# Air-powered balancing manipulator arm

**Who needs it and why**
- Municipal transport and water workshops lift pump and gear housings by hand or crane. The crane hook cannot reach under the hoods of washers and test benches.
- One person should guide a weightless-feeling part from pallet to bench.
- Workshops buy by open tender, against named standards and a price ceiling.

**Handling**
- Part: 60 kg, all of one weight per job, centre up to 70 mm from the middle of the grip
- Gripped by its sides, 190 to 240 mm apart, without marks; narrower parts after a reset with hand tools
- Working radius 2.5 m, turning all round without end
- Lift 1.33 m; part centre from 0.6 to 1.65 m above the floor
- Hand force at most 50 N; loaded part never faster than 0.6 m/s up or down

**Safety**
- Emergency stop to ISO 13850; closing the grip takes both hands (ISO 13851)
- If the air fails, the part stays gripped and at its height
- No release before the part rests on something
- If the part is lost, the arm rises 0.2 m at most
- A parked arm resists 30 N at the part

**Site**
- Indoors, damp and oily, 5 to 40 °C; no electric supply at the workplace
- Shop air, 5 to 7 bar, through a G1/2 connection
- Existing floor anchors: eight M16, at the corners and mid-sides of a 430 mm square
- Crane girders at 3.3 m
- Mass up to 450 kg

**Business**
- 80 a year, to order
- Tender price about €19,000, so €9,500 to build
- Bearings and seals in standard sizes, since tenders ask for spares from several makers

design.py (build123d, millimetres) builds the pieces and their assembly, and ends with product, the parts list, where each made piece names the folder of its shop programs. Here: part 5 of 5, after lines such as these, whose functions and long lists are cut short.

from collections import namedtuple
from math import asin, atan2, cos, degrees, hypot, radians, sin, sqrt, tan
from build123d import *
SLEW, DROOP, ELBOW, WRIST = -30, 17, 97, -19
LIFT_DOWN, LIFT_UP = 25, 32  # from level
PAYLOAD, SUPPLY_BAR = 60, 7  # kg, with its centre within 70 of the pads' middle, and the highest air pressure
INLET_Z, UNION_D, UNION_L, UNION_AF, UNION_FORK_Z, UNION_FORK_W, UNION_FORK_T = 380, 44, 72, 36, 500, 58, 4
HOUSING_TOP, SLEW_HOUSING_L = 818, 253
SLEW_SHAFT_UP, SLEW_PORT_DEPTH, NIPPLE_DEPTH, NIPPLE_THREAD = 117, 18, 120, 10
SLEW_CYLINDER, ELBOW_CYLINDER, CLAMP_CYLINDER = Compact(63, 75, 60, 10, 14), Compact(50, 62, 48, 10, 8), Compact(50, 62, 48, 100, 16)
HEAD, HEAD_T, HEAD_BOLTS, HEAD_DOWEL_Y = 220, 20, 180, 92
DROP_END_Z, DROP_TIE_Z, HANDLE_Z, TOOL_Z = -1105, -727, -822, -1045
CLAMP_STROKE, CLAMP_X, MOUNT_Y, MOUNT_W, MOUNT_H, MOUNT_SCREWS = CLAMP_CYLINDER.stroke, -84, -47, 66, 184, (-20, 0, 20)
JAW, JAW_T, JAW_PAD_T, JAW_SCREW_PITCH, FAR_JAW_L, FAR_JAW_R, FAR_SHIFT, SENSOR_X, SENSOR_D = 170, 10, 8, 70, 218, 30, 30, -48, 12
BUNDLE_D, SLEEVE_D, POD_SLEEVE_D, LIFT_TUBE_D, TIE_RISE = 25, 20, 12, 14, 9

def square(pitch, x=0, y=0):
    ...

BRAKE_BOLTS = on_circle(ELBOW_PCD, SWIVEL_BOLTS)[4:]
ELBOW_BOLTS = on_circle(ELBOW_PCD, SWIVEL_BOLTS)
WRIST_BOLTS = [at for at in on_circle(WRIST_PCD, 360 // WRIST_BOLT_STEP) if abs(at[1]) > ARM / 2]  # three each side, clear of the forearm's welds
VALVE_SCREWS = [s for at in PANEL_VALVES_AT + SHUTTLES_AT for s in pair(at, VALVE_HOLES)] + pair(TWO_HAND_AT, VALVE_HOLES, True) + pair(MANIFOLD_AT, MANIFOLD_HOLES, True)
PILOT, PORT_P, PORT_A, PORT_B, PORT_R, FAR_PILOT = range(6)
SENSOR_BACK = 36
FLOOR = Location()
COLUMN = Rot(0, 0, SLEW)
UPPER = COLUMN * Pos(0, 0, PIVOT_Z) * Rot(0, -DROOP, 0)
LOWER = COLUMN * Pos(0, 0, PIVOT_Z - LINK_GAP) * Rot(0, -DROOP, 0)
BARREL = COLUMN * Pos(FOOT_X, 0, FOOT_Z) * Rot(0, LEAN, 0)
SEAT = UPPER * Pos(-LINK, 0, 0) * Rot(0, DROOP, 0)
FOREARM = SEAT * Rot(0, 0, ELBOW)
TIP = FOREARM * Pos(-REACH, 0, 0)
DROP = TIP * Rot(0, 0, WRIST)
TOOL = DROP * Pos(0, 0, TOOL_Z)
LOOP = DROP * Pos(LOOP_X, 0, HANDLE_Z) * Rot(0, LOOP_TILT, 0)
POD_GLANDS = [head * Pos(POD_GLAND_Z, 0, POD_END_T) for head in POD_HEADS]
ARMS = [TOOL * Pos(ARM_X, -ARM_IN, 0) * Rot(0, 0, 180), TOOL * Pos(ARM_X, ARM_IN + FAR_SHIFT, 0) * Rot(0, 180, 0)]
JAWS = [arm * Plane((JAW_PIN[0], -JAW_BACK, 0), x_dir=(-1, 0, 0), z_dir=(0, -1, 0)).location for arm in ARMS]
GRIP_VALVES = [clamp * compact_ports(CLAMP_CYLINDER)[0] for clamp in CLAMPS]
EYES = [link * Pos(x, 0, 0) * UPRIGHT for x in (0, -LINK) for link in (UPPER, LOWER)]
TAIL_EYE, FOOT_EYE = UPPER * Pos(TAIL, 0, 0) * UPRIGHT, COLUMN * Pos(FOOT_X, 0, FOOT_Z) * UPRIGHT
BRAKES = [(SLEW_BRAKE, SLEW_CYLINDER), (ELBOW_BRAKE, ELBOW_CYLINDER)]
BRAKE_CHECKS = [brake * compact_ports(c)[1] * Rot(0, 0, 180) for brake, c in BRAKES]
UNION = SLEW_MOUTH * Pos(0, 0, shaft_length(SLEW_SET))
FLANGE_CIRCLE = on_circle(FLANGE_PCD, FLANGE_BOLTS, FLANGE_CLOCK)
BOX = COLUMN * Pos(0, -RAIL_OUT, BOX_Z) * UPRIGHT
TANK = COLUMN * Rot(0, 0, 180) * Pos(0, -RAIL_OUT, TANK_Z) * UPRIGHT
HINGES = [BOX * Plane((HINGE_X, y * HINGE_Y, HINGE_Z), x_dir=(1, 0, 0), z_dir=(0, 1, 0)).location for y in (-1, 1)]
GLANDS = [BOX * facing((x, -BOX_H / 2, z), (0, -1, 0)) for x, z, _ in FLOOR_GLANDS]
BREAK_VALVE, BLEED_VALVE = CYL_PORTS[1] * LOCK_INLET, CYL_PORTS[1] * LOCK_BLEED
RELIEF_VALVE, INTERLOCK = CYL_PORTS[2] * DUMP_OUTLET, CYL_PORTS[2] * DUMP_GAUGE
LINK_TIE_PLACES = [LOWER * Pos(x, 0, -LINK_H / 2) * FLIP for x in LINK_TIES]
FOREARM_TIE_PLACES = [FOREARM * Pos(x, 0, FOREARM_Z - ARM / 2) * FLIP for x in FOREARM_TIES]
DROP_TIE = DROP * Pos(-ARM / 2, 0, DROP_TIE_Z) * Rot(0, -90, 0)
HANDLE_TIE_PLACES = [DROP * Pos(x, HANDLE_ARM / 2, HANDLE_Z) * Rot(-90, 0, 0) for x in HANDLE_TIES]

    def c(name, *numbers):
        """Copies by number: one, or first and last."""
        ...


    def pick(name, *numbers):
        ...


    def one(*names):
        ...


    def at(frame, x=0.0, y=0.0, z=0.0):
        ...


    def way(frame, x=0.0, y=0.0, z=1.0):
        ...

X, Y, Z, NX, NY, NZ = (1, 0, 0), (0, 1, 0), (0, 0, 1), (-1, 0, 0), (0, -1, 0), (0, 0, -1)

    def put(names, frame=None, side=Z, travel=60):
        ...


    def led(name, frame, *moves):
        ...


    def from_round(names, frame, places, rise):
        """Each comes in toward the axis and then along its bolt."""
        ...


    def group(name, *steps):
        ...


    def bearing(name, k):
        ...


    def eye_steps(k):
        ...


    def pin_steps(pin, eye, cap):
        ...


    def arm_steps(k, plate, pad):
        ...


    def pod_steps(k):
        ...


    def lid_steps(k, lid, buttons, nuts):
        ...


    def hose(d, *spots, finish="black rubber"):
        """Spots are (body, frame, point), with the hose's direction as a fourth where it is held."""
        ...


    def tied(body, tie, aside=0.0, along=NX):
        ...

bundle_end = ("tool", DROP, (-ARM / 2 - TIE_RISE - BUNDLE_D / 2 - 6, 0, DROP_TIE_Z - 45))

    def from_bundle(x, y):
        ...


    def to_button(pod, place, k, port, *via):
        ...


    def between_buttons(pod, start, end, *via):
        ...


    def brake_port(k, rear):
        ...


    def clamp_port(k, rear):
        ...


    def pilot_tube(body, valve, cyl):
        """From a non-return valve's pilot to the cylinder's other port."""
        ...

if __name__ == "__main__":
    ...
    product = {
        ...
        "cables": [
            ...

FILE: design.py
            # the bundle along the arm
            hose(BUNDLE_D, ("column", GLANDS[0], (0, 0, -8), Z), ("column", GLANDS[0], (0, 0, 30), Z), ("column", COLUMN, (-42, -190, 1172)), ("column", COLUMN, (-155, -130, 1138)),
                 ("column", COLUMN, (-290, -20, 1228)), ("column", COLUMN, (-270, -25, 1480)), ("column", COLUMN, (-182, -85, 1690)), ("column", COLUMN, (-200, -48, 1805)),
                 ("lower link", LOWER, (-315, -6, -60), NX),
                 *[tied("lower link", t) for t in LINK_TIE_PLACES], ("seat", SEAT, (205, 0, -245)), ("seat", SEAT, (192, 0, -400)), ("seat", SEAT, (185, 15, -580)),
                 ("seat", SEAT, (90, 30, -650)), ("forearm", FOREARM, (-75, -10, -560)), *[tied("forearm", t) for t in FOREARM_TIE_PLACES],
                 ("forearm", TIP, (105, -60, -500)), ("forearm", TIP, (-25, -100, -535)), ("tool", DROP, (-72, -45, -630)), tied("tool", DROP_TIE), (*bundle_end, NZ)),
            # brakes
            *[hose(6, ("column", GLANDS[2], (0, y, -8), Z), ("column", GLANDS[2], (0, y, 25), Z), ("column", COLUMN, (5, y - 175, 1210)), ("column", COLUMN, (62 + y, -138, 1120)),
                   ("column", COLUMN, (72 + 2 * y, -130 - 2 * k, 1020)), *[("caliper", COLUMN, (58, -146, 925))] * k, brake_port(0, 1 - k)) for k, y in enumerate((3.2, -3.2))],
            hose(6, ("seat", SEAT, (200, -14, -255), (0, -0.5, -1)), ("seat", SEAT, (185, -80, -292)), ("seat", SEAT, (125, -112, -272)), ("seat", SEAT, (68, -114, -250)), brake_port(1, 1)),
            hose(6, ("seat", SEAT, (200, -14, -275), (0, -0.5, -1)), ("seat", SEAT, (182, -85, -318)), ("seat", SEAT, (125, -132, -312)), ("seat", SEAT, (66, -150, -312)), brake_port(1, 0)),
            *[pilot_tube(body, valve, cyl) for body, valve, (_, cyl) in zip(("caliper", "seat"), BRAKE_CHECKS, BRAKES)],
            # clamp cylinders: one pair of tubes lies in a coil, the other swings round the drop tube
            hose(6, from_bundle(-6, 3), ("tool", DROP, (-112, 3, -830)), ("tool", DROP, (-128, 20, -895)), clamp_port(0, 1)),
            hose(6, from_bundle(-6, -3), ("tool", DROP, (-112, -4, -832)), ("tool", DROP, (-135, -25, -895)),
                 *[("tool", DROP, (-92 + 48 * cos(radians(a)), -50 + 48 * sin(radians(a)), -897 + 16 * cos(radians(a)) - (a - 250) / 45)) for a in range(250, 700, 70)],
                 clamp_port(0, 0)),
            *[hose(6, from_bundle(0, y), ("tool", DROP, (-105, y, -835)), ("tool", DROP, (-125, y - 10, -905)), ("tool", DROP, (-70, y - 105, -945)), ("tool", DROP, (15, y - 105, -985)),
                   ("tool", DROP, (32 + 8 * k, y - 70 + 30 * k, -1050)), *[("tool", DROP, (35, 50, -1090))] * k, clamp_port(1, k)) for k, y in enumerate((-7, 7))],
            *[pilot_tube("tool", valve, CLAMP_CYLINDER) for valve in GRIP_VALVES],
            # part sensor
            *[hose(4, from_bundle(7, y), ("tool", DROP, (-48, y, -860)), ("tool", DROP, (-36, -34 + y, -960)), ("tool", TOOL, (-36, -75 + y, -50)), ("tool", TOOL, (-85, -120 + y, -112)),
                   ("carriage", ARMS[0], (-10, 20 - y, -98)), ("carriage", ARMS[0], (75, 22 - y, -62)), ("carriage", ARMS[0], (132, 42 - y, -57)),
                   ("near jaw", JAWS[0], (SENSOR_X + y, 18, -SENSOR_BACK - 20)), ("near jaw", JAWS[0], (SENSOR_X + y, 0, -SENSOR_BACK), Z)) for y in (-4, 0, 4)],
            # button boxes
            *[hose(POD_SLEEVE_D, from_bundle(2, 4 * side), ("tool", DROP, (-48, 37, HANDLE_Z - 9 + 6 * side)), ("tool", DROP, (0, 67, HANDLE_Z - 22 + 6 * side)),
                   *[tied("tool", t, -6.2 * side, X) for t in HANDLE_TIE_PLACES], *[("tool", DROP, p) for p in via],
                   ("tool", gland, (0, 0, 17), NZ), ("tool", gland, (0, 0, -8), NZ))
              for gland, side, via in zip(POD_GLANDS, (-1, 1), ([(182, 17, -845), (220, -78, -842)], [(212, 74, -829)]))],
            # far box: the supply to the stop button, and from it to the push button, the park button and the near box
            to_button(1, 0, 2, PORT_P), to_button(1, 2, 2, PORT_A, (-30, 4, -13)), between_buttons(1, (2, PORT_A), (0, PORT_P), (12, 16, -15)),
            between_buttons(1, (2, PORT_A), (1, PORT_P), (19, -1, -14)), to_button(1, 1, 0, PORT_A, (-30, 15, -7)), to_button(1, 3, 1, PORT_A, (-22, -8, -16)),
            # near box: that supply to the release, start and push buttons, and a tube back from each
            to_button(0, 2, 2, PORT_P), between_buttons(0, (2, PORT_P), (1, PORT_P), (24, -12, -14), (11, 3, -14)), between_buttons(0, (2, PORT_P), (0, PORT_P), (-5, -19, -15)),
            to_button(0, 0, 0, PORT_A, (-31, -9, -7)), to_button(0, 1, 1, PORT_A, (-20, 12, -16)), to_button(0, 3, 2, PORT_A),
        ],
        "order": [
            group("pedestal", put("Pedestal tube-1"), put("Pedestal flange-1", FLOOR), put("Base plate-1", FLOOR, NZ), *[put(f"Base rib-{k}", FLOOR) for k in range(1, 5)]),
            put("@pedestal"), put(c("Anchor stud", 1, 8), FLOOR, Z, 110), put(c("Anchor washer", 1, 8), FLOOR, Z, 90), put(c("Anchor nut", 1, 8), FLOOR, Z, 90),
            group("spindle", put("Slew shaft-1"), put("Column ring-1", FLOOR, Z, 130), put("Steady ring-1", FLOOR, Z, 50)),
            group("slew housing", put("Slew housing-1"), put("Housing flange-1", FLOOR, NZ, 90), put(bearing("Slew", 1), FLOOR, Z, 50), put("Slew seal-1", FLOOR, Z, 25),
                  put("Slew disc-1", FLOOR), put(c("Disc screw", 1, 6), FLOOR, Z, 30), put("Grease nipple-1", FLOOR, Y, 20)),
            group("column", put("Column tube-1"), put("@spindle", FLOOR, NZ, 130), put("Head plate-1", FLOOR), put("Bracket plate-1", COLUMN, X),
                  put(c("Bracket gusset", 1, 2), FLOOR, NZ), put(c("Bracket lug", 1, 2), FLOOR), put(c("Mounting rail", 1, 2), COLUMN, NY), put(c("Mounting rail", 3, 4), COLUMN, Y),
                  put("Caliper plate-1", COLUMN, NY), led("Shaft fitting-1", COLUMN, (0, 0, 45), (0, 110, 0)), put("Grommet-1", COLUMN, NY, 20),
                  put("@slew housing", FLOOR, NZ, 290), put(bearing("Slew", 2), FLOOR, NZ),
                  put("Slew tab washer-1", FLOOR, NZ, 30), put("Slew locknut-1", FLOOR, NZ, 30), put(one("Union rotor", "Union body"), FLOOR, NZ, 30),
                  group("caliper", put("Caliper bridge-1"), put(one("Caliper cylinder", "Caliper rod"), FLOOR), put(c("Slew brake screw", 1, 4), FLOOR, Z, 70),
                        put("Brake shoe-1", FLOOR, NZ, 30), put("Brake lining-1", FLOOR, NZ, 20), put("Brake check valve-1", COLUMN, X, 15)),
                  put("@caliper", FLOOR), put(c("Caliper pin", 1, 2), FLOOR, Z, 200),
                  group("caliper jaw", put("Caliper jaw-1"), put("Brake lining-3", FLOOR, Z, 10)), put("@caliper jaw", COLUMN, NY), put(c("Caliper screw", 1, 2), FLOOR, NZ)),
            put("@column", FLOOR, Z, 170),
            *[step for name, rise in (("Flange washer", 5), ("Flange screw", 65), ("Flange nut", -30)) for step in from_round(c(name, 1, 8), FLOOR, FLANGE_CIRCLE, rise)],
            put("Air inlet-1", FLOOR, Y, 40), group("union cover", put("Hand hole cover-1"), put("Union fork-1", FLOOR, NY)), put("@union cover", FLOOR, Y, 120),
            put(c("Cover screw", 1, 2), FLOOR, Y, 15), put("Hand hole cover-2", COLUMN, Y, 30), put(c("Cover screw", 3, 4), COLUMN, Y, 15),
            group("fork", put("Head plate-2"), put("Fork cheek-1", FLOOR), put(one("Fork bridge", "Cheek spacer"), COLUMN, Y), put(c("Cheek screw", 1, 4), COLUMN, NY, 40),
                  put("Fork cheek-2", COLUMN, Y), put(c("Cheek screw", 5, 8), COLUMN, Y, 40)),
            put("@fork", FLOOR), put(c("Head dowel", 1, 2), FLOOR, Z, 45), put(c("Head washer", 1, 4), FLOOR, Z, 20), put(c("Head screw", 1, 4), FLOOR, Z, 70),
            *from_round(c("Head nut", 1, 4), COLUMN, square(HEAD_BOLTS), -25),
            put(one("End valve", "End plunger"), COLUMN, NX, 50), put(c("End valve screw", 1, 2), FLOOR, Z, 20),
            group("lower link", put("Lower link-1"), put(pick("Link boss", 2, 4), COLUMN, NY, 80), *eye_steps(2), *eye_steps(4),
                  put(c("Hose tie", 1, 3), LOWER, NZ, 20), put(c("Tie screw", 1, 3), LOWER, NZ, 20)),
            put("@lower link", LOWER, NX, 200), *pin_steps("Link pin-2", EYES[1], 3),
            group("upper link", put("Upper link-1"), put(pick("Link boss", 1, 3), COLUMN, NY, 80), *eye_steps(1), *eye_steps(3)),
            put("@upper link", UPPER, NX, 650), *pin_steps("Link pin-1", EYES[0], 1),
            group("lift cylinder", put("Foot plate-1"), put("Foot lug-1", BARREL, NZ), put("Pin bush-1", BARREL, NY, 40), put(one("Lift cylinder", "Lift rod"), BARREL),
                  put(c("Foot screw", 1, 4), BARREL, NZ), put("Rod nut-1", BARREL, Z, 80), put("Rod eye-1", BARREL), put("Pin bush-2", BARREL, NY, 50),
                  put(c("Cushion screw", 1, 2), BARREL, NY, 15), put(one("Silencer", "Lock valve"), BARREL, NY, 30),
                  put("Hose break valve-1", BREAK_VALVE, Z, 20), put("Bleed valve-1", BLEED_VALVE, Z, 15),
                  put("Dump valve-1", BARREL, Y, 30), put("Relief valve-1", RELIEF_VALVE, Z, 20), put("Interlock valve-1", INTERLOCK, Z, 15)),
            put("@lift cylinder", UPPER, X, 200), *pin_steps("Foot pin-1", FOOT_EYE, 11), *pin_steps("Tail pin-1", TAIL_EYE, 9),
            group("dog", put("Stop dog-1"), put("Stop pin-1", FLOOR, Z, 20), put("Stop buffer-2", SEAT, NX, 30), put("Stop buffer-1", SEAT, NX, 30)),
            group("striker", put("Stop striker-1"), put("Stop pin-2", FLOOR, NZ, 20)),
            group("elbow housing", put("Elbow housing-1"), put(bearing("Elbow", 1), FLOOR, NZ, 40), put("Elbow seal-1", FLOOR, NZ, 20), put("@dog", FLOOR, NZ, 30)),
            group("elbow brake", put("Elbow brake plate-1"), put(one("Brake cylinder", "Brake rod"), FLOOR, NZ), put(c("Elbow brake screw", 1, 4), FLOOR, Z, 40),
                  put("Brake shoe-2", FLOOR, NZ, 20), put("Brake lining-2", FLOOR, NZ, 10), put("Shoe guide-1", FLOOR, NZ, 35), put(c("Guide screw", 1, 2), FLOOR, NZ, 45),
                  put("Brake check valve-2", SEAT, X, 15)),
            group("forearm", put("Forearm-1"), put("Forearm flange-1", FLOOR), put("Wrist flange-1", FLOOR, NZ), put("End plate-1", FOREARM, X), put("End plate-2", FOREARM, NX),
                  put("Elbow disc-1", FLOOR), put("Elbow shaft-1", FLOOR), put(c("Forearm screw", 1, 4) + c("Short forearm screw", 1, 2), FLOOR), put(c("Forearm nut", 1, 4), FLOOR, NZ, 25),
                  put("@striker", FLOOR), put(c("Striker screw", 1, 2), FLOOR), put("@elbow housing", FLOOR, Z, 120), put(bearing("Elbow", 2), FLOOR),
                  put("Elbow tab washer-1", FLOOR, Z, 30), put("Elbow locknut-1", FLOOR, Z, 30), put("Elbow cap-1", FLOOR, Z, 20),
                  group("elbow seat", put("Elbow plate-1"), put("Elbow cheek-1", FLOOR), put(c("Cheek spacer", 2, 3), COLUMN, Y), put(c("Cheek screw", 9, 10), COLUMN, NY, 40),
                        put("Elbow cheek-2", COLUMN, Y), put(c("Cheek screw", 11, 12), COLUMN, Y, 40)),
                  put("@elbow seat", FLOOR), put(c("Stop screw", 1, 2), FLOOR), put(c("Seat screw", 1, 4), FLOOR), *from_round(c("Seat nut", 1, 4), SEAT, ELBOW_BOLTS, -14),
                  put(c("Seat nut", 5, 6), COLUMN, NY, 40), put("@elbow brake", COLUMN, NY, 100), put(c("Long seat screw", 1, 2), FLOOR, Z, 70),
                  *from_round(c("Seat nut", 7, 8), SEAT, BRAKE_BOLTS, -18),
                  put(c("Hose tie", 4, 6), FLOOR, NZ, 20), put(c("Tie screw", 4, 6), FLOOR, NZ, 20)),
            put("@forearm", UPPER, NX, 160), *pin_steps("Link pin-3", EYES[2], 5), *pin_steps("Link pin-4", EYES[3], 7),
            group("wrist", put("Wrist sleeve-1"), put(bearing("Wrist", 1), FLOOR, Z, 40), put("Wrist seal-1", FLOOR, Z, 20),
                  put("Stop post-2", FLOOR, Z, 20), put("Post buffer-1", FLOOR, Z, 40), put("Friction ring-1", FLOOR, Z, 20), put("Wave spring-1", FLOOR, Z, 20),
                  group("wrist shaft", put("Wrist shaft-1"), put("Stop post-1", FLOOR, NZ, 20)), put("@wrist shaft", FLOOR, Z, 90),
                  put(bearing("Wrist", 2), FLOOR, NZ, 45), put("Wrist tab washer-1", FLOOR, NZ, 25), put("Wrist locknut-1", FLOOR, NZ, 25), put("Wrist cap-1", FLOOR, NZ, 15)),
            put("@wrist", FLOOR, NZ, 30), *from_round(c("Wrist nut", 1, 6), TIP, WRIST_BOLTS, -2), put(c("Wrist screw", 1, 6), FLOOR, Z, 70),
            group("drop tube", put("Drop tube-1"), put("Wrist flange-2", FLOOR), put("End plate-3", FLOOR, NZ), put("Tool stub-1", TOOL, NX), put("Tool pad-1", TOOL, NX)),
            put("@drop tube", FLOOR, NZ, 30), *from_round(c("Wrist nut", 7, 12), DROP, WRIST_BOLTS, 5), put(c("Wrist screw", 7, 12), FLOOR, NZ, 45),
            pod_steps(1), pod_steps(2),
            group("handle", put("Handle plate-1"), put("Handle arm-1", TOOL, X), put("Handle loop-1", TOOL, X), put("@button box 1", LOOP), put("@button box 2", LOOP),
                  put("Tube plug-1", TOOL, X, 20), *lid_steps(1, "Button lid-1", one("Start button", "Release button"), c("Button nut", 1, 3)),
                  *lid_steps(2, "Stop lid-1", one("Park button", "Stop button"), c("Button nut", 4, 6)), put(c("Hose tie", 8, 9), TOOL, Y, 20), put(c("Tie screw", 8, 9), TOOL, Y, 20)),
            put("@handle", TOOL, X), put("Handle plate-2", TOOL, NX), put(c("Handle screw", 1, 4), TOOL, NX, 90), put(c("Handle nut", 1, 4), TOOL, X, 25),
            put("Hose tie-7", TOOL, NX, 20), put("Tie screw-7", TOOL, NX, 20),
            group("clamp cylinders", put("Cylinder mount-1"), put(one("Clamp cylinder", "Clamp rod"), TOOL, Y, 140), put(["Clamp cylinder-2", "Clamp rod-2"], TOOL, Y, 140),
                  put(c("Clamp screw", 1, 8), TOOL, NY, 30), put(c("Knuckle", 1, 2), TOOL, NY, 20), *[put(f"Grip valve-{k}", GRIP_VALVES[k - 1], Z, 15) for k in (1, 2)]),
            group("carriage", put("Carriage plate-1"), put(c("Yoke bar", 1, 2), TOOL, X)),
            *arm_steps(1, "Jaw plate-1", "Jaw pad-1"), *arm_steps(2, "Far jaw plate-1", "Far jaw pad-1"),
            group("clamp", put("Frame plate-1"), put(c("Frame dowel", 1, 2), TOOL, X, 30), put(c("Guide rail", 1, 2), TOOL, NX), put(c("Rail screw", 1, 12), TOOL, NX, 25),
                  put(pick("Guide block", 2, 4), TOOL, NY, 240), put(pick("Guide block", 1, 3), TOOL, NY, 80), put("@clamp cylinders", TOOL, X), put(c("Mount screw", 1, 3), TOOL, NX, 35),
                  put("@carriage", TOOL, NX, 110), put(c("Block screw", 1, 16), TOOL, NX, 25), put("Yoke pin-1", FLOOR, Z, 190), put("Pin clip-1", TOOL, NX, 20),
                  put("@arm 1", TOOL, NX), put(c("Arm screw", 1, 8), TOOL, NX, 30), put("Jaw riser-1", TOOL, NX), put("@arm 2", TOOL, NX), put(c("Far arm screw", 1, 8), TOOL, NX, 60),
                  put("@jaw 1", TOOL, Y, 70), led("@jaw 2", TOOL, (0, -10, 0), (-250, 0, 0)), put(c("Jaw pin", 1, 2), FLOOR, Z, 125), put(c("Pin clip", 2, 3), TOOL, NX, 20)),
            put("@clamp", TOOL, NX, 110), put(c("Frame screw", 1, 2), TOOL, X, 160),
            put("Air receiver-1", TANK), put(c("Receiver screw", 1, 4), TANK, Z, 30),
            group("box", put("Box shell-1"), put("Box top-1", FLOOR), put("Box floor-1", FLOOR, NZ), put(c("Hinge pin", 1, 2), BOX, NX, 20), put(c("Grommet", 2, 3), BOX, Z, 20)),
            put("@box", BOX), put(c("Plate spacer", 1, 4), BOX, Z, 200), put("Valve plate-1", BOX, Z, 200), put("Grommet-4", BOX, Z, 190), put(c("Box screw", 1, 4), BOX, Z, 40),
            *[led(name, BOX, (-40, 0, 0), (0, 0, 160)) for name in c("Flow control", 1, 2)], put(c("Panel nut", 1, 2), BOX, X, 30),
            group("booster", put("Volume booster-1"), put("Exhaust throttle-1", BOX, NY, 15)), put("@booster", BOX, Z, 200),
            put(one("Filter regulator", "Manifold", "Selector valve", "Grip memory", "Run valve", "Grip pressure valve", "Two-hand block")
                + c("Precision regulator", 1, 2) + c("Shuttle valve", 1, 3), BOX, Z, 200),
            put(c("Regulator screw", 1, 8) + c("Valve screw", 1, len(VALVE_SCREWS)), BOX, Z, 70), put("Feed throttle-1", BOX, Z, 150),
            *[led(name, BOX, (0, 0, 45), (-25, 0, 0), (0, 0, 120)) for name in one("Clamp valve", "Brake valve")], led("Shut-off valve-1", BOX, (45, 0, 0), (0, 0, 110)),
            put(c("Wall screw", 1, 4), BOX, X, 40), put(c("Wall nut", 1, 4), BOX, NX, 12), put(c("Wall screw", 5, 6), BOX, NX, 40), put(c("Wall nut", 5, 6), BOX, X, 12),
            put(one("Bundle gland", "Sleeve gland", "Tube gland"), FLOOR, NZ, 20),
            *[led(name, BOX, (0, 16, 0), (0, 0, 140)) for name in one("Bundle gland nut", "Sleeve gland nut", "Tube gland nut")],
            group("door", put("Door-1"), put(c("Hinge knuckle", 1, 2), BOX, NX, 20), put("Door gasket-1", BOX, NZ, 30), put(one("Lock body", "Lock barrel"), BOX, Z, 20),
                  put(c("Lock screw", 1, 2), BOX, NZ, 15), put("Lock cam-1", BOX, NZ, 15), put("Cam screw-1", BOX, NZ, 15)),
            {**led("@door", BOX, (0, 25, 0), (-80, 0, 0)), "turn": {"at": at(HINGES[0]), "axis": way(HINGES[0], *NZ), "angle": 100}},
        ],
        "show": [{"move": {"lift": DROOP - LIFT_DOWN + 3}, "seconds": 0.5}, {"move": {"clamp": CLAMP_STROKE}, "seconds": 0.6},
                 {"move": {"lift": 38, "elbow": -50}, "seconds": 1.3}, {"move": {"slew": 110, "elbow": -110, "wrist": 80}, "seconds": 1.5},
                 {"move": {"lift": 5}, "seconds": 0.9}, {"move": {"clamp": 0}, "seconds": 0.5},
                 {"move": {"slew": 0, "lift": 0, "elbow": 0, "wrist": 0}, "seconds": 1.4}],
        "carries": [{"on": ["Jaw plate-1", "Far jaw plate-1"], "newtons": PAYLOAD * 10}],
        "stands": False,
        "mounted": ["Base plate-1", *c("Anchor stud", 1, 8)],
        "spec": {"grams": 350000,
                 "loads": [{"in": "Air receiver-1", "bar": SUPPLY_BAR}, {"in": "Slew shaft-1", "bar": SUPPLY_BAR}, {"in": "Door-1", "bar": 0}],  # the box is vented
                 "mates": [["Pedestal tube-1", "G1/2"]],
                 "flows": [{"of": "air", "bar": SUPPLY_BAR, "in": at(UNION, z=UNION_L - 6), "out": [0, 0, HOUSING_TOP + SLEW_SHAFT_UP + 16], "bore": 8}]},
    }
